We're starting up with a gantry machine for panel shops. It stands at the head or tail of their coating line, takes boards one at a time off a stack and lays them on its own stretch of roller conveyor, or does the reverse. Three shops are waiting for the first ones, and after that I expect about 40 a year. Their own fitters must be able to change worn parts with hand tools, because we have no service team yet.

Boards are 2,440 mm long, 1,000 to 1,220 mm wide and up to 50 kg. They mustn't be marked. Some have cut-outs, so it should be easy to shift where we grip. We need three boards a minute. Stacks can sit 30 mm out of line sideways, but boards must enter the line centred. The lowest board lies 400 mm off the floor and the top one at 1,400 at most. A fork truck brings the stack in with the long side across its forks. It needs a clear opening 3 m wide and 2.1 m high, with no post in its way. The coating line's rollers carry the board at 830 mm and run at up to 10 m/min, and we have to keep up with that.

The cell is 6 by 5 m with the console inside it, and the roof trusses are at 6 m. The halls are dusty and work two shifts. There's 380 V three-phase on a 16 A socket, 5 kW at most, and air at 6 bar. If the air fails with a board hanging, the machine must set it down under control. A power cut must not let the lifting axis drop. The emergency stop should follow IEC 60204-1. Customers put up their own fence, so give them somewhere to wire in the gate.

**Design reasoning**

**What the stack, the truck and the line ask for**

The head has to reach down to a board at 400 mm, lift clear of a stack at 1,400 mm and put down at 830 mm. The stack and the conveyor stand side by side, 1,630 mm between centres, which leaves about 90 mm between a 1,220 mm board and the conveyor. Three boards a minute gives 20 s for each.

The hanging load is the 50 kg board, a suction frame of about 35 kg and a mast of about 185 kg, 270 kg in all. With 180 kg of carriage and drives, some 450 kg moves sideways. These masses are estimates until the first machine is weighed.

**Three posts, because the truck needs the fourth side**

A post under the left end of the beam would stand in the middle of the truck's path. A beam held only by the right post would leave the path free, but the stack is 2,875 mm from that post. There 450 kg gives 12.7 kN·m, and the bending of a 200 x 200 x 6 post alone would lower the head by about 15 mm.

So the left end rests on a cross beam over two posts 4,000 mm apart. Between their floor plates 3,640 mm is free, and 2,370 mm under the cross beam. The truck's mast stops under that beam, so the height counts.

The main beam is a 300 x 200 x 8 tube on a 3,700 mm span and sags about 0.2 mm under the moving load. The cross beam, 200 wide, 150 high and 8 thick, is the softer one. With the carriage over the stack it takes about 3.4 kN of moving load and gives about 1.1 mm. The cups' 30 mm of spring travel swallows that.

**A mast that moves as a whole**

A fixed mast long enough to reach the lowest board would hit the conveyor on the way across. A telescope would save height but adds a second set of guides. The roof is at 6 m, so one 3,000 mm tube, 250 x 150 x 5, slides through the carriage. Its top reaches 5,025 mm. The cup lips travel from 285 to 1,795 mm.

**Rails, racks and servos**

At 1.345 m/s a ball screw of 20 mm lead would turn at 4,000 rpm, and a 25 mm screw over 2.4 m whips well below 1,000. Racks have no such limit. Both axes use a module 3 rack and a 20-tooth pinion of 30 mm pitch radius.

- Sideways: 4.8 N·m x 7 x 0.93 / 0.030 m = 1,040 N. On 450 kg that is 2.3 m/s² before the rotor's share. The move takes 1,630/1,345 + 1,345/2,300 = 1.8 s.
- Upright: 8 N·m x 15 x 0.92 / 0.030 m is about 3,700 N, against a weight of 270 x 9.81 = 2,650 N.
- Holding: that weight asks 2,650 x 0.030 / 15 = 5.3 N·m of a 16 N·m spring brake in the motor.
- Runaway: sideways, the end absorber takes 407 J of moving mass, 150 J of drive and about 60 J of rotor, 617 J in all. An M33 absorber for 620 J would leave nothing for masses that are estimates, so they are M45, for 1,360 J. These are too thick to pass behind the carriage plate and stand beyond its ends. The sideways limit switches read two small plates on the beam.

The mast hangs 227 mm in front of the beam's rails, which are 230 mm apart. That puts 2,650 x 227 / 230 / 2 = 1.3 kN on each size 25 block. Weight and drives add under 2 kN, light work for a block rated at some 26 kN.

**Taking one board and not two**

Side clamps cannot part the top board from the next, so the head grips by vacuum. Eight 80 mm cups at 0.06 N/mm² hold 300 N each, 2,400 N against 490 N of board. Two ejectors feed four cups each: the two end cups of one side and the middle pair of the other, in a triangle round the board's middle. If one ejector fails, the other triangle still holds the board. When the board lies 30 mm off, 490 x 445 / 830 = 263 N hang on the middle of one side. A single cup there would have only 300 N, enough for a gentle set-down and no more, so the pair shares it, 263 / 2 = 132 N a cup. A sideways emergency stop, braking in 0.23 s, drags with 50 x 1.345 / 0.23 = 292 N; at a friction of 0.5 four cups resist (1,200 - 490) x 0.5 = 355 N. That friction is to be tested on coated boards.

The frame is slotted aluminium profile, 1,600 x 740 mm, so cups slide along the board to miss cut-outs. Valves in the cups close if one sucks air. A switch on one sprung cup stem finds the top of the stack.

**A conveyor that centres**

Boards arrive up to 30 mm off. Three plastic guide rollers a side stand between the conveyor's rollers, 1,300 mm apart face to face when open and 900 mm when closed. One air cylinder moves the left bar, and a centre lever with two links makes the right bar mirror it.

Fifteen 60 mm rollers stand 209.5 mm apart, which suits a 48-link chain loop from each to the next. At 70 rpm they run 13.2 m/min. For unloading, photo-eyes slow the incoming board and stop it centred under the head.

**Forty a year: saw, laser, weld, then mill once**

Nothing here repays tooling. Frames are sawn tube and laser-cut plate, sheet parts are cut and bent, and the few blocks are milled or turned. Welding bends long tubes, so rails cannot sit on them as welded. Steel bars are welded on, beam and mast are stress-relieved, and each one's seats are then milled in one holding with 4.5 to 5.5 mm of stock. Racks are aligned first, then reamed and dowelled through.

Rails, racks, reducers, servos, cylinder, cups, chains and switchgear are bought.

**Cables, air and stopping**

Cables run from the console through floor ducts, up inside the right post and along inside the beam to a plug behind a hand hole. A drag chain takes them to the carriage, and a second, narrower one takes air and signals to the mast.

The emergency stop brakes all drives at once and removes torque after 0.5 s. The ejectors stay on. A gate switch wires into the same safety relay. A gate relay gives the fence's locks the current to open, and only while both vacuum switches find no board. A 10-litre reservoir keeps the ejectors fed while a pressure switch has the board set down.

**Building and servicing it**

Posts go up first, then cross beam, main beam, carriage and drives. The upright drive backs off in its slots, the mast is offered up from the front, and the head follows. Drag chains and cover come next. The conveyor is built apart and set in place, and the console and floor ducts come last.

The cover hangs on two pegs once its six screws are out. A roller lifts out upwards after the guards, its chains and two bolts. A grease pump feeds both racks, for two shifts a day.

**Check against the brief**

- Three a minute: not yet shown for loading. Setting down takes about 1.5 s, centring 2 s, and at the line's 10 m/min the board needs 2,440/167 = 15 s to leave, so about 18 s. The first two are estimates and under 2 s is spare, so the cycle must be timed before release. If the line runs slower than about 9 m/min, the machine falls short of three. Below 3 x 2.44 = 7.3 m/min the line itself cannot take three. Whether three must hold between these speeds is a question to the buyer. Unloading is to be tested, because the board creeps its last 560 mm to the stop, or 1,290 mm if it comes from the front; the creep speed has still to be worked out.
- Board sizes, 50 kg, 30 mm offset: met; the widest board has 40 mm a side.
- One board at a time: not shown. Boards can cling together, and 2,400 N would lift two. A check of the lifted weight by the upright drive's torque has to be worked out.
- Shifting the grip: met along the board's length, not across it. Whether cut-outs need that too is a question to the buyer; the cup brackets would then need cross slides.
- Stack from 400 to 1,400 mm: met, with limit switches at 325 and 1,755 mm.
- Truck opening: met, 3,640 x 2,370 mm.
- Line height and speed: met, 830 mm and 13.2 m/min.
- Cell and roof: met, about 5.1 x 4.4 m and 5,025 mm.
- Supply: 6 bar suits the cylinder, but the ejectors' 0.06 N/mm² at the end of their hose is to be tested, as are 16 A and 5 kW. The drives' rated currents alone add up to 8 + 5 + 2.5 = 15.5 A. The ratings add up to 1.5 + 2.5 + 0.75 + 0.24 = 4.99 kW, but a motor's rating is shaft power, so with losses all three at full power together would pass 5 kW. So the controller makes lifting and travel take turns, which leaves 2.5 + 0.75 + 0.24 = 3.49 kW before losses. At 3,000 rpm the mast moves at 628 mm/s, so a 600 mm stroke takes 600/628 s and about 0.3 s to speed up and slow down, 1.3 s in all. Two crossings and four such strokes then take about 2 x 1.8 + 4 x 1.3 = 8.8 s. Of the 15 s in which the last board leaves, that spares 6 s to find and grip the next.
- Air failure: to be tested. I estimate 7 s of air against 4 s to set down.
- Power cut: met for the axis, by the brake. The ejectors suck on without current, so the board hangs on them while the air lasts and then on their check valves. Nothing sets it down; how long it holds is to be tested. Every gate in the fence, the truck's too, must stay locked while a board hangs, so each needs a lock that opens only with current, or by hand from inside. The gate relay keeps that current off. The PLC works this relay, and whether one fault there may unlock a gate is to be settled in the risk assessment.
- Emergency stop and gate: provided as a category 1 stop; to be tested.
- No marks: to be tested. Silicone can spoil a coating, so the cups are silicone-free polyurethane, and the test is for these, for the guide rollers and for the slide of up to 30 mm across the steel rollers.
- Hand tools: met for cups, rollers, chains and the sideways drive. Missed for the upright drive: the mast must be propped before it comes off, because the brake goes with it. A failed drive can leave the mast at any height, so a toothed lock on the carriage must engage the mast's rack wherever it stands, hold the 2,650 N of mast and board, and bar the way to the drive's screws until it is in. How its teeth find the rack's gaps at any height, and how it covers the screws, has still to be worked out; the model below doesn't have it. Missed for the rail blocks of mast and carriage, which need a hoist. Whether the shops may use a hand chain hoist for these is a question to the buyer.
- Dust and two shifts: to be tested. The blocks have wipers and the console a sealed door and filters.

One more weak spot stays open. Over the conveyor only the controller stops the head above the rollers; no hard stop does. A limit switch that acts only there must be added, and it and the mast lock must be in before release.

design.py (build123d, millimetres) builds the pieces and their assembly, and ends with product, the parts list, where each made piece names the folder of its shop programs. Its other words: bodies: what moves as one, the first standing still; joins: how the copies of a body hold; joints: a tree, each at 0 in the pose drawn; stops: copies that meet at the end of a range; loops: pins that close a linkage; couples: gears, screws, belts and cables; springs: their two ends; cables: drawn only; order: each copy with the way it comes from, and how far; show: about six seconds of the product at work; stands: false if it is held, hung or bolted down; mounted: what a wall, door or bench holds; carries: the load of its use; yearly: how many are made in a year; spec: the ratings, loads, sizes and flows of such a product; drives: what moves each axis; tools: tool points with their payload; tolerances: datums, sizes and fits that matter, by piece. Part 1 of 5:

FILE: design.py
"""Gantry panel loading and unloading machine: two servo axes, a suction head, a centring roller conveyor and a console."""
import math

from build123d import *


UP, DOWN, LEFT, RIGHT, FRONT, BACK = (0, 0, 1), (0, 0, -1), (-1, 0, 0), (1, 0, 0), (0, -1, 0), (0, 1, 0)
CUT = Mode.SUBTRACT

# ---- Standard fasteners, by thread size
PITCH = {4: 0.7, 5: 0.8, 6: 1, 8: 1.25, 10: 1.5, 12: 1.75, 16: 2, 20: 2.5}
CLEAR = {4: 4.5, 5: 5.5, 6: 6.6, 8: 9, 10: 11, 12: 13.5, 16: 18, 20: 22}
CBORE = {4: 8, 5: 9.5, 6: 11, 8: 15, 10: 18}
CAP_HEAD = {4: (7, 3), 5: (8.5, 4), 6: (10, 5), 8: (13, 6), 10: (16, 8)}  # ISO 4762: head, key
BUTTON_HEAD = {4: (7.6, 2.2, 2.5), 5: (9.5, 2.75, 3), 6: (10.5, 3.3, 4), 8: (14, 4.4, 5)}  # ISO 7380: head, height, key
SUNK_HEAD = 2.24  # ISO 10642: head over thread
FLATS = {4: 7, 5: 8, 8: 13, 10: 16, 12: 18, 16: 24, 20: 30, 22: 27}
BOLT_HEAD = {8: 5.3, 16: 10, 20: 12.5}
NUT_H, THIN_NUT_H = {4: 3.2, 5: 4.7, 16: 14.8}, {8: 4, 10: 5, 12: 6, 20: 10, 22: 5}
WASHER, BEAM_WASHER, LOCK_WASHER = (10.5, 20, 2), (17, 30, 3), (5.3, 10, 0.6)
RACK_DOWEL, BEAM_DOWEL, DOWEL_L = 10, 12, 40  # ISO 2338 m6 in reamed holes; those of racks and beam are reamed through both pieces once these are aligned
CLINCH_HOLE, STUD_FLANGE, STUD_L, EARTH_LUG = 6.4, (13, 1.5), 12, (10, 20, 1)  # an earth stud's bare flange is the whole seat of its lug
SHEET, SHEET_R = 1.5, 2
BRACKET_T, LIGHT_T = 5, 4
EDGE_BREAK = 0.4  # on cut edges that a hand or a cable meets
VENT_D = 6  # lets the air out of welded tubes

# ---- Posts and beams
PLATE_T, GUSSET_T, END_CAP_T, PLATE_R, GUSSET_TIP = 20, 15, 6, 8, 10
SOLE, BASE = (820, 360, 25), (740, 280)
BASE_BOLTS, ANCHORS = (510, 180), (660, 180)
POST_GUSSET = (220, 510)
POST_X, SIDE_POST_Y = 1850, 2000
SIDE_POST, MAIN_POST, CROSS_BEAM, BEAM = (150, 200, 6), (200, 200, 6), (200, 150, 8), (200, 300, 8)  # walls
CORNER = 1.5  # EN 10210: a tube's corner radius in walls
CROSS_L, BEAM_L = 4300, 3990
BEAM_Y, BEAM_Z = 380, 2710
CAP, SEAT, SEAT_WINDOW = (350, 350), (320, 380), (80, 140)
CAP_BOLTS = [(x, y) for x in (-140, 140) for y in (-135, -45, 45, 135)]
SEAT_BOLTS = [(x, y) for x in (-129, -43, 43, 129) for y in (-150, 150)]
SEAT_DOWELS = [(-86, -150), (86, 150)]
POST_Z = SOLE[2] + PLATE_T
BEAM_FACE, BEAM_TOP, BEAM_UNDER = BEAM_Y - BEAM[0] / 2, BEAM_Z + BEAM[1] / 2, BEAM_Z - BEAM[1] / 2
SEAT_Z = BEAM_UNDER - 2 * PLATE_T
CAP_Z = SEAT_Z - CROSS_BEAM[1] - 2 * PLATE_T
PORT_D, PORT_Y, POST_PORT_Z, BEAM_PORT_X = 50, (-32, 32), 130, -1620  # cable ports
GLAND, GLAND_SCREWS = (58, 84, 4), [(0, -34), (0, 34)]
AIR_UNIT, AIR_UNIT_Z, AIR_UNIT_HOLES = (150, 70, 70), 800, 130
RESERVOIR, RESERVOIR_Z, RESERVOIR_HOLES = (160, 530, 90), 865, 560  # 10 litres: diameter, length, height of its axis
HAND_HOLE, HAND_COVER, HAND_SCREWS = (150, 230), (184, 284), (140, 260)  # in both ends of the beam, for the cables
SOCKET, SOCKET_X, SOCKET_UP, SOCKET_SCREWS, HOOD = (60, 146, 50), -1850, 5, 36, (50, 112, 60)  # the X chain's cables plug in here

# ---- Profile rail guides: rail (width, height, screw, counterbore depth), block (width, length, height, holes across, along, thread)
RAIL, BLOCK = (23, 22, 6, 9), (70, 84, 36, 57, 45, 8)  # HGR25 and HGW25CC
SMALL_RAIL, SMALL_BLOCK = (20, 17.5, 5, 8.5), (44, 77.5, 30, 32, 36, 5)  # HGR20 and HGH20CA
RAIL_PITCH, RAIL_END, BALL_PLAY = 60, 20, 0.04
# Beam and mast are stress-relieved and straightened after welding. Then the seats and shoulders of rails and rack are milled in one holding, parallel to 0.02.
PAD_BAR, PAD_T, RAIL_SHOULDER = (40, 20), 15.5, 2.5  # the flat as it is welded on, the finished seat, and the rail's shoulder above that
PAD_STOCK = PAD_BAR[1] - PAD_T
PAD_EDGE, X_PAD_END, Z_PAD_END, RAIL_STOP = -21, 5, 25, 12

# ---- Racks, pinions, reducers and servos
MODULE, PINION_TEETH, FELT_TEETH, PRESSURE_ANGLE, BACKLASH = 3, 20, 18, 20, 0.2
TOOTH_PITCH, PINION_R, FELT_R = math.pi * MODULE, MODULE * PINION_TEETH / 2, MODULE * FELT_TEETH / 2
RACK_W, RACK_BACK, RACK_HOLE_DOWN, RACK_HOLE_TEETH = 29, 26, 17, 13
PINION_W, PINION_HUB, SHAFT_D, KEY, KEY_DEPTH = 28, (50, 12), 32, (10, 8, 32), 5  # DIN 6885 key
PINION_L, END_WASHER = PINION_W + PINION_HUB[1], (42, 8)
CUBE, SPIGOT_D, SPIGOT_L, REDUCER_HOLES = 120, 110, 12, 92  # output flange, 130 bolt circle
MOTOR_W, MOTOR_FLANGE, MOTOR_HOLES, MOTOR_SHAFT, ROTOR_D = 130, 12, 102.5, (22, 45), 64  # 145 bolt circle
X_STAGE, Z_STAGE, X_STATOR, Z_STATOR, BRAKE, ENCODER = 60, 80, 130, 155, (120, 45), (100, 35)
POWER_PLUG, ENCODER_PLUG, PLUG_L = (80, 50), (20, 35), 20
DRIVE_T, MESH_SLOT, JACK, JACK_HOLES, JACK_GAP = 15, 6, (50, 20, 18), 32, 8
Z_MESH_SLOT = (-8, 2)  # the Z drive backs clear of the rack's teeth while the mast goes in
FELT_W, FELT_THREAD, FELT_COLLAR = 24, 8, {"X": 2, "Z": 20}

# ---- X axis; heights count from the beam's middle
CAR_X, X_MID, X_TRAVEL, STACK_X = 675, -70, 2000, -1700
X_RANGE = (X_MID - X_TRAVEL / 2 - CAR_X, X_MID + X_TRAVEL / 2 - CAR_X)
X_RAIL_Z, X_RAIL_HOLES, X_BLOCK_X = 115, 44, 200  # 18 of rail are left with a buffer fully in
X_RACK_X, X_RACK_TEETH, X_RACK_PAD_W = -1430, 260, 30
X_PINION_X, X_FELT_X, X_FELT_Z = -280, 0, PINION_R - FELT_R
FELT_ARM, FELT_ARM_Z, FELT_ARM_SCREWS, GREASE_WAY = (425, 20, 8), 14, (290, 320), (315, -12)
STOP_Z, STOP, STOP_HOLES, STOP_GAP, STOP_PAD_T, STOP_AXIS = -55, (50, 56, 110), 70, 100, 8, 28
STOP_LIP = (10, 6)  # hooks over the welded pad and takes the blow off the screws
BUFFER_D, BUFFER_L, Z_BUFFER_STUD = 40, 25, 16
# Each X buffer is the head of a 1360 J shock absorber, which stops the loaded carriage from full speed under full drive; it stands clear of the carriage plate's end
ABSORBER, ABSORBER_HOLE, ABSORBER_STROKE, LOCK_RING = (45, 145), 45.5, 50, (54, 8)
STRIKER, STRIKER_X, STRIKER_HOLES = (90, 40, 30), 440, 32
# X brakes from 1345 to 200 mm/s in 180 after a slow-down switch, and stops in 7 after a limit switch; Z stops from 628 mm/s in 36; the rotors' inertia and 20 ms of reaction included
SWITCH_D, SWITCH_L, SWITCH_GAP, X_SLOW_LEAD, X_LEAD, Z_LEAD = 12, 70, 2, 200, 12, 40  # a switch trips by its lead before the buffer is met
X_LIMIT_CAM, X_SWITCH_X = (80, 24, 8), 412
X_SWITCHES = [(side * X_SWITCH_X, STOP_Z - 25) for side in (-1, 1)]  # they read the X limit cams on the beam's face
SLOW_CAM, SLOW_Y = (270, 30, 6), (345, 395)  # left and right, under the beam; the left one's edge is also X's home
SLOW_BRACKET, SLOW_BRACKET_Z, SLOW_BRACKET_SCREWS = (60, 186, 42), -185, [(-18, -214), (18, -214)]

# ---- Carriage; x counts from the mast's middle
CAR_W, CAR_BOTTOM, CAR_TOP, CAR_CORNER, CAR_T, SEAT_STOCK = 860, -320, 400, 120, 19, 0.5  # ground flat on both faces
LIFT_X, MAST_EYE = 200, 16  # tapped for eye bolts: two M10 in the carriage plate, one in the mast's cap
CAR_BACK = BEAM_FACE - PAD_T - BLOCK[2]
CAR_FRONT = CAR_BACK - CAR_T
CAR_WINDOWS = [(0, 115, 220, 150), (0, -115, 300, 130)]
PINION_HOLE_D = 76
X_DRIVE_PLATE, X_DRIVE_BOLTS, X_JACK_X = (230, 140), (180, 80), (-80, 20)
Z_DRIVE_PLATE, Z_DRIVE_BOLTS = ((-71, 171), (-68, 82)), [(x, z) for x in (112, 150) for z in (-45, 10, 65)]  # from the pinion
PEDESTAL, PEDESTAL_X, PEDESTAL_UP, PEDESTAL_BOLTS = (100, 140), 350, 10, [(x, z) for x in (-25, 25) for z in (-55, -12, 31)]
TRAY_X, TRAY_Z, TRAY_SCREWS = (-20, 100), -50, (68, 90)  # drip tray, from the pinion
COVER_Y, COVER_GAP, COVER_PLAY, COVER_SCREW_Z, COVER_NOTCH = -70, (160, 190), 0.5, (-150, 100, 350), (-410, -290, 70)
COVER_LIFT, COVER_PEG_X, COVER_LUG, COVER_LUG_Z = 6, 255, (20, 30, 3), -120  # unscrewed, the cover hangs on two pegs until it is lifted
SENSOR_BOX, SENSOR_BOX_AT, PUMP, PUMP_AT = (70, 110, 70), (-167, 225), (70, 150, 80), (375, 130)
EAR, EAR_T = 16, 3  # fixing ears of bought boxes

# ---- Z axis
MAST, MAST_L, MAST_Z = (250, 150, 5), 3000, 1730
Z_RANGE = (-1230, 280)
Z_BRACKET, Z_BRACKET_NOTCH, Z_BRACKET_HOLES, Z_BRACKET_DOWELS, Z_BRACKET_RIB = (248, 56, 80), (-45, 40, 20), 50, 50, 5
DOWEL_SLOT, DOWEL_SLIP = (4, 22), 0.02  # a bracket's second dowel only clocks it, in a slot of this travel and depth
MAST_BACK = CAR_FRONT - Z_BRACKET[1] - BLOCK[2] - PAD_T
MAST_Y = MAST_BACK - MAST[1] / 2
FOOT, FOOT_WINDOW, MAST_GUSSET, FOOT_BOLT_X = (480, 360, 15), (120, 80), (100, 200), (-210, -70, 70, 210)
Z_RAIL_X, Z_RAIL_Z, Z_RAIL_HOLES, Z_BLOCK_Z = 85, 3210, 37, (-240, 260)
Z_RACK_TOP, Z_RACK_TEETH, Z_RACK_Y, Z_RACK_PAD = 4060, 195, 40, (25, 19.5, 1920)
Z_SIDE_BAR = 25  # rack pad and cam stand this high on the mast's sides before they are milled
Z_LEDGE_W = 40  # the rack is screwed to this ledge from the front, under its roots
Z_PINION_X, Z_PINION_Z, Z_FELT_UP = MAST[0] / 2 + Z_RACK_PAD[1] + RACK_BACK + PINION_R, -165, 70
Z_FLANGE_Y = 73
X_SHOULDER, Z_SHOULDER = 30, 22  # from a reducer's flange to its pinion
ARM, ARM_NOSE, ARM_X, ARM_Z, ARM_BOLTS, Z_BUFFER_Y = (55, 151, 60), (57, 25), 157.5, (-260, 215), (28, 32), 78
DOG, DOG_HOLES, DOG_Y, DOG_PAD_T = (40, 40, 60), 30, 75, 15
DOG_Z = (BEAM_Z + ARM_Z[0] - ARM_NOSE[1] - BUFFER_L - Z_RANGE[1] - DOG[2] / 2, BEAM_Z + ARM_Z[1] + ARM_NOSE[1] + BUFFER_L - Z_RANGE[0] + DOG[2] / 2)
Z_CAM, Z_CAM_Y, Z_CAM_Z = (19.5, 12, 1650), -25, 2010  # its edge is milled with the rail seats
Z_SWITCH_X, Z_SWITCH_Z, Z_SWITCH_BRACKET, Z_SWITCH_T, Z_SWITCH_SCREWS = -166, -262, (60, 254, 104), 6, (-44, 60)
LIMIT_CAM, LIMIT_CAM_Y, HOME_Z, UPPER_LIMIT_Z = (130, 30, 6), 60, -297, -241  # home is met on the way up, with the cups at 1700, and stays covered to the top
LOWER_LIMIT_Z = Z_CAM_Z + Z_CAM[2] + Z_RANGE[0] + Z_LEAD - BEAM_Z
LIMIT_CAM_Z = BEAM_Z + UPPER_LIMIT_Z - Z_RANGE[1] + Z_LEAD - LIMIT_CAM[0] / 2
Z_SWITCHES = [(-MAST[0] / 2 - Z_CAM[0], Z_CAM_Y, LOWER_LIMIT_Z)] + [(-MAST[0] / 2 - LIMIT_CAM[2], LIMIT_CAM_Y, z) for z in (HOME_Z, UPPER_LIMIT_Z)]
MAST_PORT_Z = 3750

# ---- Drag chains: links in the run that lies and in the run that comes back
LINK_PITCH, LINK_H, LINK_T, LINK_PIN, LINK_TURN, LINK_FOOT, LINK_FLOOR = 100, 50, 4, 16, 36, 27.5, 5
X_CHAIN_W, X_CHAIN_X, X_CHAIN_RUNS, X_CHAIN_STILL = 160, -1520, (23, 4), 13
Z_CHAIN_W, Z_CHAIN_X, Z_CHAIN_Z, Z_CHAIN_RUNS = 60, -12, 3880, (4, 9)
BEND_LINKS = 180 // LINK_TURN - 1
CHAIN_SPAN = sum(LINK_PITCH * math.sin(math.radians(LINK_TURN * (k + 1))) for k in range(BEND_LINKS))
TROUGH, TROUGH_L, TROUGH_MID, TROUGH_GAP, TROUGH_HOLES = (176, 22, 2), 1259, -310, 2, (-500, 0, 500)  # two sections end to end
TROUGH_X = [TROUGH_MID + side * (TROUGH_L + TROUGH_GAP) / 2 for side in (-1, 1)]
TROUGH_SCREWS = [x + u for x in TROUGH_X for u in TROUGH_HOLES]
X_HANGER_X, X_HANGER_W, X_HANGER_BOLTS, Z_HANGER_BOLTS, HANGER_Z, HANGER_BOLT_Z, Z_HANGER_STEP = -260, 130, 80, 30, 310, (330, 375), 560
CHAIN_SCREW, CHAIN_SCREW_IN, Z_HANGER_T, Z_HANGER_R = 5, 20, 10, 16
X_CHAIN_END = X_CHAIN_X + (X_CHAIN_RUNS[0] - X_CHAIN_RUNS[1] + 0.5) * LINK_PITCH - CAR_X
Z_CHAIN_END = Z_CHAIN_Z + (Z_CHAIN_RUNS[0] - Z_CHAIN_RUNS[1] + 0.5) * LINK_PITCH - BEAM_Z

# ---- Suction head; heights count from the profiles' middle
PROFILE, SLOT, SLOT_LIP, SLOT_ROOM, PROFILE_WALL, PROFILE_CORE = 60, 8.2, 4.5, (20, 8), 2.5, 6.8  # slot 8 system
HEAD_Z = MAST_Z - FOOT[2] - PROFILE / 2
PROFILE_CAP_T, PROFILE_TAP = 4, 20
HEAD_L, HEAD_X, HEAD_CROSS_Y = 1600, 340, (150, 770)
HEAD_INSIDE, HEAD_OUTSIDE = HEAD_X - PROFILE / 2, HEAD_X + PROFILE / 2
ANGLE_LEG, ANGLE_W, ANGLE_HOLE = 57, 50, 36
CUP_X, CUP_Y, CUP_D, CUP_H, CUP_Z, CUP_TRAVEL = 415, (-750, -75, 75, 750), 80, 60, -170, 30
CUP_BRACKET, CUP_BRACKET_Z, CUP_BRACKET_HOLES = (75, 60, 60), -40, 32
G14_D, G14_PITCH, G14_L = 13.16, 1.337, 10  # ISO 228 G1/4
STEM_D, STEM_COLLAR, STEM_HEAD, SLEEVE, SLEEVE_Z, HOSE_Z = 11, (18, 8), (22, 45), (20, 50), -50, 37
SPRING_WIRE, SPRING_D, SPRING_TURNS, SPRING_FREE = 1.6, 18, 8, 62
SPRING_L = SLEEVE_Z - CUP_Z - CUP_H - STEM_COLLAR[1]
VALVE_PLATE, VALVE_PLATE_BOLTS, MANIFOLD, EJECTOR, EJECTOR_X = (440, 350, 8), 360, (70, 70, 40), (110, 70, 45), 140
MANIFOLD_Y, VALVES_Z = 110, -PROFILE / 2 - VALVE_PLATE[2]  # the units hang under the plate, filters, switches and plugs in the open
CONTACT_Y, CONTACT_Z, CONTACT_BRACKET, CONTACT_HOLES = 45, 12, (62, 70, 50), (30, 55)  # stack switch

# ---- Conveyor; x and y count from its middle
CONVEYOR_AT, SIDE_X, SIDE, SIDE_TOP = (605, 480), 900, (50, 100, 5), 850
ROLLERS, ROLLER_PITCH, ROLLER_Z, ROLLER_D, ROLLER_WALL, ROLLER_L = 15, 209.5, 800, 60, 1.5, 1640  # the pitch suits a loop of 48 links
CONVEYOR_L = ROLLERS * ROLLER_PITCH
ROLLER_Y = [(k - (ROLLERS - 1) / 2) * ROLLER_PITCH for k in range(ROLLERS)]
SIDE_IN, SIDE_OUT, SIDE_Z = SIDE_X - SIDE[0] / 2, SIDE_X + SIDE[0] / 2, SIDE_TOP - SIDE[1]
WEB_X = SIDE_OUT - SIDE[2]
AXLE_TAP, BEARING, BEARING_SPLIT = 24, (15, 35, 11), 21.4  # 6202
AXLE_D = BEARING[0] - 0.02  # ground bar 15 f7, on which the inner rings slide
SPACER, AXLE_FLOAT = (20, 3), 1  # the spacers are picked from 1 to 5 thick to fill the welded frame, and stop the inner rings
SPROCKET_BORE, HUB_BORE, HUB_SPIGOT, HUB_FLANGE = 42, 25, 10, 3
HUB_NECK, HUB_SPIGOT_D = SPROCKET_BORE - 0.05, ROLLER_D - 2 * ROLLER_WALL - 0.2  # slip fits, which centre sprocket and tube for welding
HUB_SEAT = BEARING[1] - 0.02  # N7
AXLE_END = WEB_X - SPACER[1]
BEARING_X = AXLE_END - AXLE_FLOAT - BEARING[2]
HUB_L = AXLE_END - AXLE_FLOAT - ROLLER_L / 2
SPROCKET_TEETH, CHAIN_PITCH, CHAIN_ROLLER, CHAIN_INSIDE, CHAIN_PLATE, TOOTH_W = 15, 12.7, 8.5, 7.75, (11.8, 1.8), 7.2  # ISO 606 08B-1
SPROCKET_R = CHAIN_PITCH / 2 / math.sin(math.pi / SPROCKET_TEETH)
SPROCKET_X, SPROCKET_L, CHAIN_ROWS = 877, 38, (9, 29)
GUARDS, GUARD_NOTCH, GUARD_SCREWS, LUG, SIDE_CAP_T = 3, 46, 630, (35, 30, 5), 3
FINGER_STRIP, DRIVE_GUARD, DRIVE_GUARD_SCREWS = (3, 25), (90, 52, 24, 50), [(y, z) for y in (-59, 59) for z in (60, 210)]
FRAME_TUBE, TIE_TUBE = (50, 100, 2.5), (50, 50, 5)
LEG_Y, LEG_Z, UPRIGHT_Y, END_TIE_Y, LOW_TIE_Z, TIE_Z = 1310, 100, 520, 1330, 170, 620
TIE_TOP, TIE_UNDER = TIE_Z + TIE_TUBE[1] / 2, TIE_Z - TIE_TUBE[1] / 2
LEG_PLATE_T, LEVEL_FOOT = 20, (100, 22, 140)
GEARMOTOR_Z, MOTOR_PLATE, GEARMOTOR_BOLTS, GEARMOTOR_WAY, GEARMOTOR_SHAFT = 514.5, (-200, 70, 140, 6), 60, 42, 25  # 60 links; size 50 worm box, M8 on an 85 circle
GEARMOTOR_BOX = (165, -200, -50)
PANEL_L = 2440
EYE, EYE_X, EYE_ARM = (20, 30, 40), -190, (70, 300, 6)
EYE_Y = (-UPRIGHT_Y, MAST_Y + PANEL_L / 2 - CONVEYOR_AT[1], END_TIE_Y)  # an outer eye slows the panel to a creep; the middle one stops its rear end, centred under the head
EYE_ARM_Y = UPRIGHT_Y - TIE_TUBE[0] / 2 + EYE_ARM[1] / 2
WAY_W, BRANCH_W, WAY_H, WAY_NOTCH, MOTOR_WAY_X, RISER_Z = 90, 60, 30, 5, -560, 45  # cable trays under the ties
WAY_Y, WAY_Z = UPRIGHT_Y + FRAME_TUBE[1] / 2 + WAY_W / 2, TIE_UNDER - WAY_H

# ---- Centring gear
GUIDE_X, GUIDE_Y, GUIDE_STROKE, GUIDE_ROLLER, GUIDE_Z = 675, [k * ROLLER_PITCH for k in (-3.5, 0.5, 3.5)], 200, (50, 70), 825  # from under the roller tops, for thin panels
GUIDE_PIN, GUIDE_JOURNAL, GUIDE_THREAD_L, GUIDE_CAP, TOMMY_Z = 22, 16, 15, (25, 3), 30
BAR, SMALL_RAIL_HOLES = (50, 15, 1550), 6
BAR_Z, BAR_SCREWS = TIE_TOP + SMALL_BLOCK[2], (SMALL_BLOCK[4], SMALL_BLOCK[3])
BAR_TOP = BAR_Z + BAR[1]
LEVER_Y, LEVER_R, LEVER_W, LEVER_T, PIVOT_D, PIVOT_POST_D = -200, 150, 36, 12, 12, 25
BUSH_D, BUSH_L, BUSH_FLANGE = 14, 15, (20, 1)  # ISO 3547 flanged bush in an H7 eye; the flange lies under the eye and bears its weight
SHOULDER_L, SHOULDER_THREAD, SHOULDER_HEAD = 16, 16, (18, 9)  # ISO 7379
LEVER_ANGLE = math.degrees(math.acos(GUIDE_STROKE / 2 / LEVER_R))
LEVER_SIDE, TIE_ROD_L = LEVER_R * math.sin(math.radians(LEVER_ANGLE)), GUIDE_X - GUIDE_STROKE / 2
CYLINDER, CYLINDER_X, CYLINDER_Y, CYLINDER_COVER, CYLINDER_SCREWS = (45, 294, 32), -340, -450, 35, 32.5  # ISO 15552, bore 32
CYLINDER_FOOT, CYLINDER_FOOT_T = (32, 24, 32), 4  # ISO 15552 MS1: height of the axis, reach and gap of the holes
CYLINDER_HOLES = (CYLINDER[1] + 2 * CYLINDER_FOOT[1], CYLINDER_FOOT[2])
CYLINDER_PLATE, CYLINDER_PLATE_Y, PUSH_ARM, PUSH_ARM_HOLES, VALVE = (370, 120, 6), -480, (50, 8), 28, (70, 22, 35)
CYLINDER_Z = TIE_UNDER - CYLINDER_PLATE[2] - CYLINDER_FOOT[0]
CYLINDER_MID = CYLINDER_X + CYLINDER[1] / 2
# A self-aligning coupler keeps the push arm's tilt and the frame's errors out of the piston rod
COUPLER, COUPLER_ENDS, COUPLER_STUD, COUPLER_TAP = (32, 50), (19, 9), 20, 23  # diameter and length; flats and length of each end
ROD_THREAD, ROD_SCREWED_IN = 22, 16
ROD_OUT = GUIDE_X - BAR[0] / 2 + CYLINDER_X - PUSH_ARM[1] - COUPLER[1] + ROD_SCREWED_IN

# ---- Console; x counts from its back, y from its middle
CONSOLE_AT, CONSOLE_W, CONSOLE_D, CONSOLE_Z, CONSOLE_TOP = (2275, -775), 700, 490, 90, 1330
DESK_FLAT, DESK_X, DESK_Z, DESK_UNDER = 170, 525, 1135, 1080
DESK_ANGLE = math.degrees(math.atan2(CONSOLE_TOP - DESK_Z, DESK_X - DESK_FLAT))
CONSOLE_FOOT, CONSOLE_FOOT_IN = (65, 35, 3), 5
ANCHOR_PAD, ANCHOR_OFF = (70, 30, 5), 20  # each foot takes an M10 floor anchor
DOOR, DOOR_Z, DOOR_GAP, OPENING = (630, 935, 18), 592.5, 1, (600, 885)
HINGE_D, HINGE_OUT, HINGE_Y, HINGE_Z, HINGE_LEAVES = 14, 9, -338, (335, 830), (30, 45)
HINGE_SCREWS = ((-22, -8), (23, 37))
LOCK, LOCK_Y, LOCK_Z = (28, 120, 8), 270, 580
LATCH_DEPTH = DOOR[2] + DOOR_GAP + SHEET + 0.5
DOOR_SEAL, SEAL_W, SEAL_PRESS = (620, 920), 8, 0.4
DOOR_STOP, DOOR_STOP_AT = (16, 16), (-280, 1070)  # 2 over the shut door, which would have to rise 15 to leave its hinges
SCREEN, SCREEN_CUTOUT, SCREEN_SCREWS, DISPLAY, SCREEN_DOWN = (165, 250, 10), (138, 192), (120, 222), (90, 155), 138
BUTTON_DOWN, BUTTON_Y, STOP_BUTTON_Y, PANEL_HOLE = 265, (-40, 90, 145), 25, 22.3  # IEC 60947-5-1, 22 mm
LAMP_AT, LAMP_D, LAMP_H, LAMP_STAND, DEVICE_L = (65, 290), 50, 270, 130, 45
INLET_AT, ISOLATOR_AT, OUTLET_AT = (270, 1230), (130, 1130), (-200, 1180)  # on the back
FAN_AT, FAN, FAN_HOLES, FILTER = (350, 300), (120, 38), 105, (150, 22)  # the fan blows in through a filter, low in the far side
RESISTOR, RESISTOR_AT, RESISTOR_GLAND_AT, RESISTOR_LEADS = (130, 360, 70), (-20, 450), (20, 140), (-3.5, 3.5)  # outside, on the back
INLET, INLET_HOLES, INLET_BODY = (75, 8), 60, 44  # IEC 60309 16 A flange
GANTRY_PORT_X, LINE_PORT_X, CONSOLE_PORT_Y = 153, 62, 200  # in the floor
PANEL, PANEL_Z, PANEL_SCREWS, PANEL_SPACER = (560, 840, 2.5), 590, (530, 810), (16, 25)
EARTH_AT, SHELL_EARTH, DOOR_EARTH, POST_EARTH, LINE_EARTH_Y = (255, -330), (400, 450), (-260, 330), (70, 200), 720  # earth studs
PANEL_X = SHEET + PANEL_SPACER[1] + PANEL[2]
ROW_Z, DIN_RAIL = (420, 700, 910), (180, 35, 7.5)  # EN 60715 rail
DIN_RAILS, DIN_SCREWS = [(185, 0), (-181, 1), (0, 1), (181, 1), (185, 2)], 150
# Switchgear: (width, height, depth), then the y and the row of each
SCREWED_GEAR = {"Z servo drive": ((95, 180, 190), [(-155, 0)]), "X servo drive": ((85, 180, 180), [(-50, 0)]),
                "Inverter": ((70, 140, 140), [(45, 0)]), "Mains filter": ((60, 120, 80), [(-215, 2)])}
CLIPPED_GEAR = {"Terminal block": ((150, 70, 100), [(185, 0)]), "Contactor": ((45, 80, 90), [(-235, 1), (-180, 1)]), "Safety relay": ((45, 100, 120), [(-120, 1)]),
                "Brake relay": ((16, 80, 90), [(-80, 1), (-58, 1)]), "Gate relay": ((16, 80, 90), [(115, 1)]), "PLC": ((130, 90, 90), [(20, 1)]), "Power supply": ((63, 125, 115), [(180, 1)]),
                "Breaker": ((54, 85, 75), [(130, 2), (230, 2)])}
DUCT, DUCT_X, DUCT_START, POST_DUCT_W, POST_DUCT_END, LINE_DUCT_END = (220, 30, 25), 2395, -400, 160, 2140, 1580  # floor ducts
DUCT_SIDE, LINE_DUCT_Y = DUCT_X - DUCT[0] / 2, CONVEYOR_AT[1] + WAY_Y
DUCT_Y = (DUCT_START, BEAM_Y + POST_DUCT_W / 2 + DUCT[2], LINE_DUCT_Y + WAY_W / 2 + DUCT[2])
FLOOR_DUCT, LINE_DUCT = (DUCT[0], DUCT_Y[1] - DUCT_Y[0], POST_DUCT_W), (WAY_W, DUCT_Y[2] - DUCT_Y[1], WAY_W)  # width, length, width of the branch
POST_DUCT, CROSS_DUCT = (POST_DUCT_W, DUCT_SIDE + WAY_NOTCH - POST_DUCT_END), (WAY_W, DUCT_SIDE + WAY_NOTCH - LINE_DUCT_END)
RISER_DUCT = (WAY_W, TIE_UNDER - RISER_Z)

# ---- Cable ways
LANES, DROP_X = (-46, -32, -18, 18, 32, 46), range(-334, -400, -13)  # X encoder, signals, X motor, Z encoder, Z motor, air
LANE_D, DIVIDER_Y = (8, 10, 11, 8, 12, 10), (-25, 25)
Z_LANES, Z_LANE_D = (-8, 8), (10, 8)  # air, signals
LINE_LANES, LINE_LANE_D = (-20.5, -15, -9.5, -1, 7.5, 13, 19.5), (4, 4, 4, 10, 4, 4, 5)  # air unit, valve, front eye, gearmotor, rear eye, middle eye, earth
CABLE_R, HOSE_R, LEAD_R = 42, 28, 15
LOOM_Z, CROSSING_Z, RISER_Y, LEAD_Y = 200, 345, 198, 175


# ======================================================================== Features
def at(x=0, y=0, z=0, way=UP, across=None):
    """A place whose z axis points along way and whose x axis points along across."""
    return Plane((x, y, z), across or (BACK if way[0] else RIGHT), way).location


def both(size):
    return (-size / 2, size / 2)


def four(a, b):
    return [(u, v) for u in both(a) for v in both(b)]


def row(count, pitch):
    return [(k - (count - 1) / 2) * pitch for k in range(count)]


def on(place, points, z=0):
    return [place * Pos(u, v, z) for u, v in points]


def block(xs, ys, zs, mode=Mode.ADD):
    with Locations((sum(xs) / 2, sum(ys) / 2, sum(zs) / 2)):
        Box(abs(xs[1] - xs[0]), abs(ys[1] - ys[0]), abs(zs[1] - zs[0]), mode=mode)


def bosses(d, length, places, mode=Mode.ADD):
    with Locations(*places):
        Cylinder(d / 2, length, align=(Align.CENTER, Align.CENTER, Align.MIN), mode=mode)


def rod(d, z0, z1, mode=Mode.ADD):
    bosses(d, z1 - z0, [at(z=z0)], mode)


def holes(d, depth, places):
    bosses(d, depth, [p * Pos(0, 0, -depth) for p in places], CUT)


def counterbores(size, depth, places, sunk=None):
    holes(CLEAR[size], depth, places)
    holes(CBORE[size], sunk or size + 1, places)


def countersinks(size, depth, places):
    holes(CLEAR[size], depth, places)
    r = SUNK_HEAD * size / 2
    with Locations(*places):
        Cone(size / 2, r, r - size / 2, align=(Align.CENTER, Align.CENTER, Align.MAX), mode=CUT)


def outline(points, r=0):
    if sum(a[0] * b[1] - a[1] * b[0] for a, b in zip(points, [*points[1:], points[0]])) < 0:
        points = points[::-1]
    with BuildSketch() as sketch:
        Polygon(*points, align=None)
        if r:
            fillet(sketch.vertices(), r)
    return sketch.sketch


def oblong(w, h, r=PLATE_R, x=0, y=0):
    with BuildSketch() as sketch:
        with Locations((x, y)):
            RectangleRounded(w, h, r)
    return sketch.sketch


def hexagon(flats):
    with BuildSketch() as sketch:
        RegularPolygon(flats / 2, 6, major_radius=False)
    return sketch.sketch


def turned(profile, mode=Mode.ADD):
    """Revolves (diameter, z) corners about the z axis."""
    revolve(Plane.XZ * outline([(d / 2, z) for d, z in profile]), Axis.Z, mode=mode)


def tube_section(w, h, wall):
    with BuildSketch() as sketch:
        RectangleRounded(w, h, CORNER * wall)
        RectangleRounded(w - 2 * wall, h - 2 * wall, (CORNER - 1) * wall, mode=CUT)
    return sketch.sketch


def folded(line, t, r=None):
    """The section of a bent sheet whose metal lies to the left of the line."""
    r = r or max(t, SHEET_R)
    near = [Vector(p) for p in line]
    normals = [Vector(a.Y - b.Y, b.X - a.X).normalized() for a, b in zip(near, near[1:])]
    pairs = list(zip([normals[0], *normals], [*normals, normals[-1]]))
    far = [p + (m + n) * (t / (1 + m.dot(n))) for p, (m, n) in zip(near, pairs)]
    with BuildSketch() as sketch:
        Polygon(*near, *far[::-1], align=None)
        for p, q, (m, n) in list(zip(near, far, pairs))[1:-1]:
            outer, inner = (p, q) if m.cross(n).Z > 0 else (q, p)
            fillet(sketch.vertices().sort_by_distance(inner)[0], r)
            fillet(sketch.vertices().sort_by_distance(outer)[0], r + t)
    return sketch.sketch


def vented_tube(section, length):
    with BuildPart() as part:
        extrude(tube_section(*section), length)
        holes(VENT_D, section[2], [at(0, section[1] / 2, length / 4, BACK)])
    return part.part


def flat_plate(w, h, t, r=PLATE_R, drilled=(), window=None):
    """A plate on z = 0 with sets of (diameter, points) through it."""
    with BuildPart() as part:
        extrude(oblong(w, h, r), t)
        for d, points in drilled:
            holes(d, t, on(at(z=t), points))
        if window:
            extrude(oblong(*window, 20), t, mode=CUT)
    return part.part


def dressed(blank, *ways):
    """The blank with the cut edges broken round its outermost faces on each of these sides."""
    with BuildPart() as part:
        add(blank)
        chamfer([e for way in ways for face in part.faces().group_by(Axis((0, 0, 0), way))[-1] for e in face.outer_wire().edges()], EDGE_BREAK)
    return part.part


def gusset(w, h):
    with BuildPart() as part:
        extrude(Plane.XZ * outline([(GUSSET_TIP, 0), (w, 0), (w, GUSSET_TIP), (GUSSET_TIP, h), (0, h), (0, GUSSET_TIP)]), GUSSET_T / 2, both=True)
    return part.part


def ears(size):
    return [(0, v) for v in both(size[1] + EAR)]


def eared_box(size):
    """The case of a bought unit, with a fixing ear at each end."""
    w, h, d = size
    extrude(oblong(w, h, 3), d)
    extrude(oblong(min(w, 40), h + 2 * EAR, 3), EAR_T)
    holes(CLEAR[5], EAR_T, on(at(z=EAR_T), ears(size)))


def rail_length(count):
    return (count - 1) * RAIL_PITCH + 2 * RAIL_END


def rail_holes(count):
    return [(x, 0) for x in row(count, RAIL_PITCH)]


def rack_holes(teeth):
    return [k * TOOTH_PITCH for k in range(RACK_HOLE_TEETH // 2, teeth, RACK_HOLE_TEETH)]


def rack_dowels(teeth):
    return [k * TOOTH_PITCH for k in (3, teeth - 3)]


def chain_screws(width):
    return [(LINK_PITCH / 2, y) for y in both(width - 2 * CHAIN_SCREW_IN)]


# ======================================================================== Posts and beams
STOP_X = [X_MID + side * (X_TRAVEL / 2 + STRIKER_X + STOP_GAP + STOP[0] / 2) for side in (-1, 1)]


def make_sole_plate():
    # The open holes take the site's four M20 floor anchors
    return dressed(flat_plate(*SOLE, drilled=[(20, four(*BASE_BOLTS)), (CLEAR[20], four(*ANCHORS))]), UP)


def make_base_plate():
    return dressed(flat_plate(*BASE, PLATE_T, drilled=[(CLEAR[20], four(*BASE_BOLTS) + four(*ANCHORS))]), UP)


def make_post_gusset():
    return dressed(gusset(*POST_GUSSET), FRONT, BACK)


def make_side_post():
    return vented_tube(SIDE_POST, CAP_Z - POST_Z)


def make_main_post():
    with BuildPart() as part:
        extrude(tube_section(*MAIN_POST), SEAT_Z - POST_Z)
        side = at(MAIN_POST[0] / 2, 0, -POST_Z, RIGHT)
        holes(PORT_D, MAIN_POST[2], on(side, [(y, POST_PORT_Z) for y in PORT_Y]))
        holes(6, MAIN_POST[2], on(side, [(y, AIR_UNIT_Z) for y in both(AIR_UNIT_HOLES)]))
        holes(6, MAIN_POST[2], [at(0, MAIN_POST[1] / 2, RESERVOIR_Z - POST_Z + z, BACK) for z in both(RESERVOIR_HOLES)])
        holes(5, MAIN_POST[2], on(side, [(y + u, POST_PORT_Z + v) for y in PORT_Y for u, v in GLAND_SCREWS]))
    return part.part


def make_post_cap():
    return dressed(flat_plate(*CAP, PLATE_T, drilled=[(16, CAP_BOLTS)]), UP, DOWN)


def make_cross_beam_flange():
    return dressed(flat_plate(*CAP, PLATE_T, drilled=[(CLEAR[16], CAP_BOLTS)]), UP, DOWN)


def make_beam_seat():
    return dressed(flat_plate(*SEAT, PLATE_T, drilled=[(16, SEAT_BOLTS), (BEAM_DOWEL, SEAT_DOWELS)], window=SEAT_WINDOW), UP, DOWN)


def make_beam_flange():
    return dressed(flat_plate(*SEAT, PLATE_T, drilled=[(CLEAR[16], SEAT_BOLTS), (BEAM_DOWEL, SEAT_DOWELS)], window=SEAT_WINDOW), UP, DOWN)


def make_cross_beam():
    return vented_tube(CROSS_BEAM, CROSS_L)


def make_cross_beam_cap():
    return flat_plate(*CROSS_BEAM[:2], END_CAP_T, CORNER * CROSS_BEAM[2])


def make_main_beam():
    depth, height, wall = BEAM
    with BuildPart() as part:
        extrude(Plane.YZ * tube_section(*BEAM), BEAM_L / 2, both=True)
        top = at(z=height / 2)
        holes(PORT_D, wall, on(top, [(BEAM_PORT_X, y) for y in PORT_Y]) + [at(POST_X, y, -height / 2, DOWN) for y in PORT_Y])
        holes(6, wall, on(top, [(x, 0) for x in TROUGH_SCREWS]))
        holes(CHAIN_SCREW, wall, on(top * Pos(X_CHAIN_X, 0), chain_screws(X_CHAIN_W)))
        holes(10, wall, [at(x, -depth / 2, STOP_Z + z, FRONT) for x in STOP_X for z in both(STOP_HOLES)])
        holes(CLEAR[5], wall, [at(SOCKET_X + x, depth / 2, wall + SOCKET_UP + (SOCKET[2] - height) / 2, BACK) for x in both(SOCKET_SCREWS)])
    return part.part


def make_beam_cap():
    return flat_plate(*BEAM[:2], END_CAP_T, CORNER * BEAM[2], [(6, four(*HAND_SCREWS))], HAND_HOLE)


def make_hand_hole_cover():
    return dressed(flat_plate(*HAND_COVER, SHEET, drilled=[(CLEAR[6], four(*HAND_SCREWS))]), UP)


SOCKET_BACK = BEAM[0] / 2 - BEAM[2]
SOCKET_TAPS = [at(x, SOCKET_BACK, SOCKET[2] / 2, BACK) for x in both(SOCKET_SCREWS)]


def make_chain_socket():
    w, length, h = SOCKET
    with BuildPart() as part:
        extrude(oblong(w, length, 4, y=SOCKET_BACK - length / 2), h)
        extrude(Plane.XY.offset(h) * oblong(HOOD[0] - 10, HOOD[1] - 10, 3), -15, mode=CUT)
        holes(5, 12, SOCKET_TAPS)
    return part.part


def make_chain_plug():
    with BuildPart() as part:
        extrude(oblong(*HOOD[:2], 5), HOOD[2])
        extrude(oblong(HOOD[0] - 10.4, HOOD[1] - 10.4, 3), -14)
    return part.part


def rail_pad(count, end, stop=None):
    span, far = both(rail_length(count) + 2 * end), PAD_EDGE + PAD_BAR[0]
    with BuildPart() as part:
        block(span, (PAD_EDGE, far), (-PAD_T, RAIL_SHOULDER))
        block(span, (-RAIL[0] / 2, far), (0, RAIL_SHOULDER), CUT)  # the rail's seat
        holes(RAIL[2], PAD_T, on(at(), rail_holes(count)))
        if stop is not None:
            holes(8, PAD_T, [stop])
    return part.part


def make_x_rail_pad():
    return rail_pad(X_RAIL_HOLES, X_PAD_END)


def make_x_rack_pad():
    with BuildPart() as part:
        block((0, round(X_RACK_TEETH * TOOTH_PITCH)), both(X_RACK_PAD_W), (0, PAD_T))
        holes(8, PAD_T, [at(x, way=DOWN) for x in rack_holes(X_RACK_TEETH)])
        holes(RACK_DOWEL, PAD_T, [at(x, way=DOWN) for x in rack_dowels(X_RACK_TEETH)])
    return part.part


def make_stop_pad():
    # Tapped in line with the beam's wall under it; the edge under the block's lip is left free of weld
    return flat_plate(STOP[2], STOP[0] - STOP_LIP[0], STOP_PAD_T, 3, [(10, [(x, STOP_LIP[0] / 2) for x in both(STOP_HOLES)])])


def make_slow_cam():
    return flat_plate(*SLOW_CAM, r=4)


def make_x_limit_cam():
    return flat_plate(*X_LIMIT_CAM, r=4)


def make_stop_block():
    w, depth, h = STOP
    with BuildPart() as part:
        block(both(h), both(w), (0, depth))
        counterbores(10, depth, [at(x, 0, depth) for x in both(STOP_HOLES)])
        block(both(h), (w / 2 - STOP_LIP[0], w / 2), (-STOP_LIP[1], 0))
        holes(ABSORBER_HOLE, w, [at(0, w / 2, STOP_AXIS, BACK)])
    return part.part


def make_chain_trough():
    w, lip, t = TROUGH
    with BuildPart() as part:
        extrude(Plane.YZ * folded([(-w / 2, lip), (-w / 2, 0), (w / 2, 0), (w / 2, lip)], t), TROUGH_L / 2, both=True)
        chamfer(part.edges().filter_by(Axis.X).group_by(Axis.Z)[-1], EDGE_BREAK)
        holes(CLEAR[6], t, [at(x, 0, t) for x in TROUGH_HOLES])
        holes(CLEAR[CHAIN_SCREW], t, on(at(X_CHAIN_X - TROUGH_X[0], 0, t), chain_screws(X_CHAIN_W)))
    return part.part


def make_cable_bush():
    with BuildPart() as part:
        turned([(PORT_D - 5, -10), (PORT_D - 1, -10), (PORT_D, -9), (PORT_D, 0), (PORT_D + 6, 0), (PORT_D + 6, 2), (PORT_D - 5, 2)])
    return part.part


def cable_gland(ways):
    """A split entry plate that closes round (offset, diameter) cables once their plugs have passed the port; drawn in one"""
    with BuildPart() as part:
        extrude(oblong(*GLAND[:2]), GLAND[2])
        rod(PORT_D - 0.6, -10, 0)
        holes(CLEAR[5], GLAND[2], on(at(z=GLAND[2]), GLAND_SCREWS))
        for x, d in ways:
            holes(d + 0.2, GLAND[2] + 10, [at(x, 0, GLAND[2])])
    return part.part


def make_x_cable_gland():
    return cable_gland([(lane - PORT_Y[0], d) for lane, d in zip(LANES[:3], LANE_D[:3])])


def make_z_cable_gland():
    return cable_gland([(lane - PORT_Y[1], d) for lane, d in zip(LANES[3:], LANE_D[3:])])


def make_line_cable_gland():
    return cable_gland(zip(LINE_LANES, LINE_LANE_D))


def make_air_unit():
    """Shut-off valve, filter, regulator with its gauge, pressure switch and the centring branch's dump valve, on a wall bracket."""
    w, h, d = AIR_UNIT
    with BuildPart() as part:
        extrude(oblong(w, h / 2, 3), EAR_T)
        extrude(oblong(w - 40, h, 6), d)
        bosses(40, 90, [at(-30, -h / 2, d / 2 + 5, FRONT)])
        bosses(34, 45, [at(-30, h / 2, d / 2 + 5, BACK)])
        bosses(42, 15, [at(-30, 0, d)])
        block((15, 45), (h / 2, h / 2 + 40), (20, 50))  # the dump valve's coil
        holes(CLEAR[6], EAR_T, [at(x, 0, EAR_T) for x in both(AIR_UNIT_HOLES)])
    return part.part


def make_air_reservoir():
    d, length, axis = RESERVOIR
    with BuildPart() as part:
        bosses(d, length, [at(0, -length / 2, axis, BACK)])
        fillet(part.edges().filter_by(GeomType.CIRCLE), 35)
        extrude(oblong(40, RESERVOIR_HOLES + 20, 3), EAR_T)
        for y in both(length - 160):
            block(both(40), (y - 10, y + 10), (0, axis))
        holes(CLEAR[6], EAR_T, [at(0, y, EAR_T) for y in both(RESERVOIR_HOLES)])
    return part.part


# ======================================================================== Guides, racks and drives
def rail_section(rail, play=0):
    w, h = rail[0] / 2 + play, rail[1]
    half = [(w, 0), (w, 0.3 * h), (w - 0.14 * h, 0.44 * h), (w - 0.14 * h, 0.6 * h - play), (w, 0.74 * h - play), (w, 0.92 * h + play), (w - 0.08 * h, h + play)]
    return Plane.YZ * outline(half + [(-y, z) for y, z in half[::-1]])


def guide_rail(rail, count):
    with BuildPart() as part:
        extrude(rail_section(rail), rail_length(count) / 2, both=True)
        counterbores(rail[2], rail[1], on(at(z=rail[1]), rail_holes(count)), rail[3])
    return part.part


def make_x_rail():
    return guide_rail(RAIL, X_RAIL_HOLES)


def make_z_rail():
    return guide_rail(RAIL, Z_RAIL_HOLES)


def make_centring_rail():
    return guide_rail(SMALL_RAIL, SMALL_RAIL_HOLES)


def make_ball_block():
    w, length, h, across, along, size = BLOCK
    with BuildPart() as part:
        block(both(length), both(46), (5.5, h - 1))  # ball returns and end wipers
        block(both(58), both(w), (h - 14, h))
        bosses(7, 6, [at(length / 2, 0, h - 7, RIGHT)])  # grease nipple
        extrude(rail_section(RAIL, BALL_PLAY), length, both=True, mode=CUT)
        holes(size, 14, on(at(z=h), four(along, across)))
    return part.part


def make_centring_block():
    w, length, h, across, along, size = SMALL_BLOCK
    with BuildPart() as part:
        block(both(length), both(w - 1), (4.6, h - 1))
        block(both(50.5), both(w), (4.6, h))
        extrude(rail_section(SMALL_RAIL, BALL_PLAY), length, both=True, mode=CUT)
        holes(size, 6, on(at(z=h), four(along, across)))
    return part.part


def rack_section(teeth):
    """Teeth toward +y, the pitch line on the x axis, half a gap at each end."""
    slope, root = math.tan(math.radians(PRESSURE_ANGLE)), -1.25 * MODULE
    flank = [(side * (TOOTH_PITCH / 4 - y * slope), y) for side, y in ((-1, root), (-1, MODULE), (1, MODULE), (1, root))]
    length = teeth * TOOTH_PITCH
    return outline([(0, -RACK_BACK), (0, root), *(((k + 0.5) * TOOTH_PITCH + x, y) for k in range(teeth) for x, y in flank), (length, root), (length, -RACK_BACK)])


def rack(teeth, side):
    """Screwed and dowelled from one side (0 or RACK_W), under the roots; the teeth are whole."""
    way = UP if side else DOWN
    with BuildPart() as part:
        extrude(rack_section(teeth), RACK_W)
        counterbores(8, RACK_W, [at(x, -RACK_HOLE_DOWN, side, way) for x in rack_holes(teeth)])
        holes(RACK_DOWEL, RACK_W, [at(x, -RACK_HOLE_DOWN, side, way) for x in rack_dowels(teeth)])
    return part.part


def make_x_rack():
    return rack(X_RACK_TEETH, 0)


def make_z_rack():
    return rack(Z_RACK_TEETH, RACK_W)


def gear_section(teeth):
    """Involute teeth, the first along +x."""
    pitch_r, angle = MODULE * teeth / 2, math.radians(PRESSURE_ANGLE)
    base, tip, root = pitch_r * math.cos(angle), pitch_r + MODULE, pitch_r - 1.25 * MODULE

    def flank(r, side, k):
        roll = math.acos(min(base / r, 1))
        half = (TOOTH_PITCH / 2 - BACKLASH) / 2 / pitch_r + math.tan(angle) - angle - math.tan(roll) + roll
        turn = 2 * math.pi * k / teeth + side * half
        return (r * math.cos(turn), r * math.sin(turn))

    with BuildSketch() as sketch:
        with BuildLine():
            for k in range(teeth):
                for side in (-1, 1):
                    Line(flank(root, side, k), flank(base, side, k))
                    Spline(*(flank(base + (tip - base) * f, side, k) for f in (0, 0.1, 0.3, 0.6, 1)))
                RadiusArc(flank(tip, -1, k), flank(tip, 1, k), -tip)
                RadiusArc(flank(root, 1, k), flank(root, -1, k + 1), -root)
        make_face()
    return sketch.sketch

def make_pinion():
    with BuildPart() as part:
        rod(PINION_HUB[0], 0, PINION_HUB[1])
        extrude(Plane.XY.offset(PINION_HUB[1]) * gear_section(PINION_TEETH), PINION_W, dir=UP)
        turned([(0, 0), (SHAFT_D + 2, 0), (SHAFT_D, 1), (SHAFT_D, PINION_L), (0, PINION_L)], CUT)
        block((0, SHAFT_D / 2 + KEY[1] - KEY_DEPTH + 0.3), both(KEY[0]), (0, PINION_L), CUT)
    return part.part


def make_key():
    with BuildPart() as part:
        with BuildSketch():
            SlotOverall(KEY[2], KEY[0])
        extrude(amount=KEY[1])
    return part.part


def make_end_washer():
    d, t = END_WASHER
    with BuildPart() as part:
        rod(d, 0, t)
        chamfer(part.edges().sort_by(Axis.Z)[-1], 0.5)
        countersinks(8, t, [at(z=t)])
    return part.part


def make_felt_pinion():
    with BuildPart() as part:
        extrude(gear_section(FELT_TEETH), FELT_W, dir=UP)
        rod(12.1, 0, FELT_W, CUT)
    return part.part


def make_felt_axle(axis):
    low, high = FELT_COLLAR[axis] - 0.1, FELT_COLLAR[axis] + FELT_W + 0.1
    with BuildPart() as part:
        turned([(0, -FELT_THREAD), (8, -FELT_THREAD), (8, 0), (17, 0), (17, low), (12, low), (12, high), (17, high), (17, high + 4), (0, high + 4)])
        extrude(Plane.XY.offset(high + 4) * hexagon(6), -5, mode=CUT)
    return part.part


def reducer(stage):
    """Planetary stages along +y and a bevel output along +z, whose flange lies on z = 0."""
    mouth = at(0, CUBE / 2 + stage, -CUBE / 2, BACK)
    with BuildPart() as part:
        extrude(oblong(CUBE, CUBE, 6), -CUBE)
        turned([(0, 0), (SPIGOT_D - 0.04, 0), (SPIGOT_D - 0.04, SPIGOT_L - 1), (SPIGOT_D - 2, SPIGOT_L), (0, SPIGOT_L)])
        bosses(CUBE - 6, stage, [mouth * Pos(0, 0, -stage)])
        extrude(mouth * oblong(MOTOR_W, MOTOR_W), -18)
        rod(40.1, 15 - CUBE, SPIGOT_L, CUT)
        rod(80.1, -30.1, -9.9, CUT)  # output bearing
        holes(SPIGOT_D, 7, [mouth])
        holes(40.1, stage + CUBE / 2, [mouth])
        holes(68.1, 15.2, [mouth * Pos(0, 0, -24.9)])  # input bearing
        holes(8, 18, on(mouth, four(MOTOR_HOLES, MOTOR_HOLES)))
        holes(10, 20, on(at(), four(REDUCER_HOLES, REDUCER_HOLES)))
    return part.part


def output_shaft(shoulder):
    end = shoulder + PINION_L - 1
    with BuildPart() as part:
        turned([(0, 16 - CUBE), (40, 16 - CUBE), (40, -30), (80, -30), (80, -10), (40, -10), (40, shoulder), (SHAFT_D, shoulder), (SHAFT_D, end - 1), (SHAFT_D - 2, end), (0, end)])
        with BuildSketch(key_seat(shoulder)):
            SlotOverall(KEY[2], KEY[0])
        extrude(amount=KEY[1], mode=CUT)
        holes(8, 24, [at(z=end)])
    return part.part


def key_seat(shoulder):
    return at(SHAFT_D / 2 - KEY_DEPTH, 0, shoulder + PINION_L / 2, RIGHT, UP)


def input_hub(stage):
    """The sun shaft, with its bearing and the keyed hub for the motor's shaft."""
    with BuildPart() as part:
        rod(40, 21 - stage - CUBE / 2, -10)
        rod(68, -40, -25)
        rod(MOTOR_SHAFT[0], -MOTOR_SHAFT[1], -10, CUT)
        block((0, MOTOR_SHAFT[0] / 2 + 2.8), both(6), (-MOTOR_SHAFT[1], -10), CUT)
    return part.part


def servo_stator(length):
    with BuildPart() as part:
        extrude(oblong(MOTOR_W, MOTOR_W), length)
        for x, y in four(MOTOR_W, MOTOR_W):
            extrude(Plane.XY.offset(MOTOR_FLANGE) * oblong(50, 50, 10, x, y), length, mode=CUT)
        turned([(0, -6), (SPIGOT_D - 2, -6), (SPIGOT_D - 0.04, -5), (SPIGOT_D - 0.04, 0), (0, 0)])
        block((MOTOR_W / 2, POWER_PLUG[0] + 13), (10, POWER_PLUG[1] + 13), (length - 50, length - PLUG_L))
        bosses(24, PLUG_L, [at(*POWER_PLUG, length - PLUG_L)])
        rod(MOTOR_SHAFT[0] + 0.1, -6, length, CUT)
        rod(ROTOR_D + 1, 19.9, length - 19.9, CUT)
        holes(CLEAR[8], MOTOR_FLANGE, on(at(z=MOTOR_FLANGE), four(MOTOR_HOLES, MOTOR_HOLES)))
    return part.part


def servo_rotor(length):
    with BuildPart() as part:
        rod(MOTOR_SHAFT[0], -MOTOR_SHAFT[1], length + BRAKE[1] + 10)
        chamfer(part.edges().sort_by(Axis.Z)[0], 1)
        rod(ROTOR_D, 20, length - 20)
        block((0, MOTOR_SHAFT[0] / 2 + 2.5), both(6), (3 - MOTOR_SHAFT[1], -10))  # its key
    return part.part


def make_x_reducer():
    return reducer(X_STAGE)


def make_z_reducer():
    return reducer(Z_STAGE)


def make_x_reducer_output():
    return output_shaft(X_SHOULDER)


def make_z_reducer_output():
    return output_shaft(Z_SHOULDER)


def make_x_reducer_input():
    return input_hub(X_STAGE)


def make_z_reducer_input():
    return input_hub(Z_STAGE)


def make_x_motor():
    return servo_stator(X_STATOR)


def make_z_motor():
    return servo_stator(Z_STATOR)


def make_x_rotor():
    return servo_rotor(X_STATOR)


def make_z_rotor():
    return servo_rotor(Z_STATOR)


def make_brake():
    with BuildPart() as part:
        rod(BRAKE[0], 0, BRAKE[1])
        rod(MOTOR_SHAFT[0] + 0.1, 0, BRAKE[1], CUT)
    return part.part


def make_encoder():
    with BuildPart() as part:
        rod(ENCODER[0], 0, ENCODER[1])
        bosses(16, PLUG_L, [at(*ENCODER_PLUG, ENCODER[1])])
        rod(MOTOR_SHAFT[0] + 1, 0, 12, CUT)
    return part.part


def buffer_head(z):
    with BuildPart() as head:
        rod(BUFFER_D, z, z + BUFFER_L)
        fillet(head.edges().sort_by(Axis.Z)[-1], 5)
    return head.part


def make_x_buffer():
    """A shock absorber with a polyurethane head; z = 0 is the stop block's face. Its plunger is drawn fully out, in one with the body"""
    d, length = ABSORBER
    head = STOP_GAP - BUFFER_L
    with BuildPart() as part:
        add(buffer_head(head))
        rod(12, 0, head)
        shank(d, length + ABSORBER_STROKE - head, head - ABSORBER_STROKE)
    return part.part


def make_lock_ring():
    d, t = LOCK_RING
    with BuildPart() as part:
        rod(d, 0, t)
        rod(ABSORBER[0], 0, t, CUT)
        with PolarLocations(d / 2, 4):
            Box(3, 5, 2 * t, mode=CUT)  # for a hook spanner
    return part.part


def make_z_buffer():
    with BuildPart() as part:
        add(buffer_head(0))
        rod(8, -Z_BUFFER_STUD, 0)
    return part.part


def make_proximity_switch():
    with BuildPart() as part:
        rod(SWITCH_D, 0, SWITCH_L)
        chamfer(part.edges().filter_by(GeomType.CIRCLE), 0.6)
    return part.part


# ======================================================================== Carriage
X_BLOCKS = four(2 * X_BLOCK_X, 2 * X_RAIL_Z)
X_BLOCK_BOLTS = [(x + u, z + v) for x, z in X_BLOCKS for u, v in four(BLOCK[4], BLOCK[3])]
Z_BLOCK_BOLTS = [(x + u, v) for x in both(2 * Z_RAIL_X) for u, v in four(BLOCK[3], BLOCK[4])]
STRIKERS = [(x, STOP_Z) for x in both(2 * STRIKER_X - STRIKER[0])]
X_JACKS = [(X_PINION_X + x, -X_DRIVE_PLATE[1] / 2 - JACK_GAP - JACK[1] / 2) for x in X_JACK_X]
Z_JACK_X = Z_PINION_X + Z_DRIVE_PLATE[0][1] + JACK_GAP + JACK[1] / 2
ARM_SCREWS = [(ARM_X + u, z + side * ARM[2] / 2 + v) for z, side in zip(ARM_Z, (-1, 1)) for u, v in four(*ARM_BOLTS)]
PEDESTAL_SCREWS = [(PEDESTAL_X + u, Z_PINION_Z + PEDESTAL_UP + v) for u, v in PEDESTAL_BOLTS]
HANGER_SCREWS = [(x + u, z) for x, gap in ((X_HANGER_X, X_HANGER_BOLTS), (Z_CHAIN_X, Z_HANGER_BOLTS)) for u in both(gap) for z in HANGER_BOLT_Z]
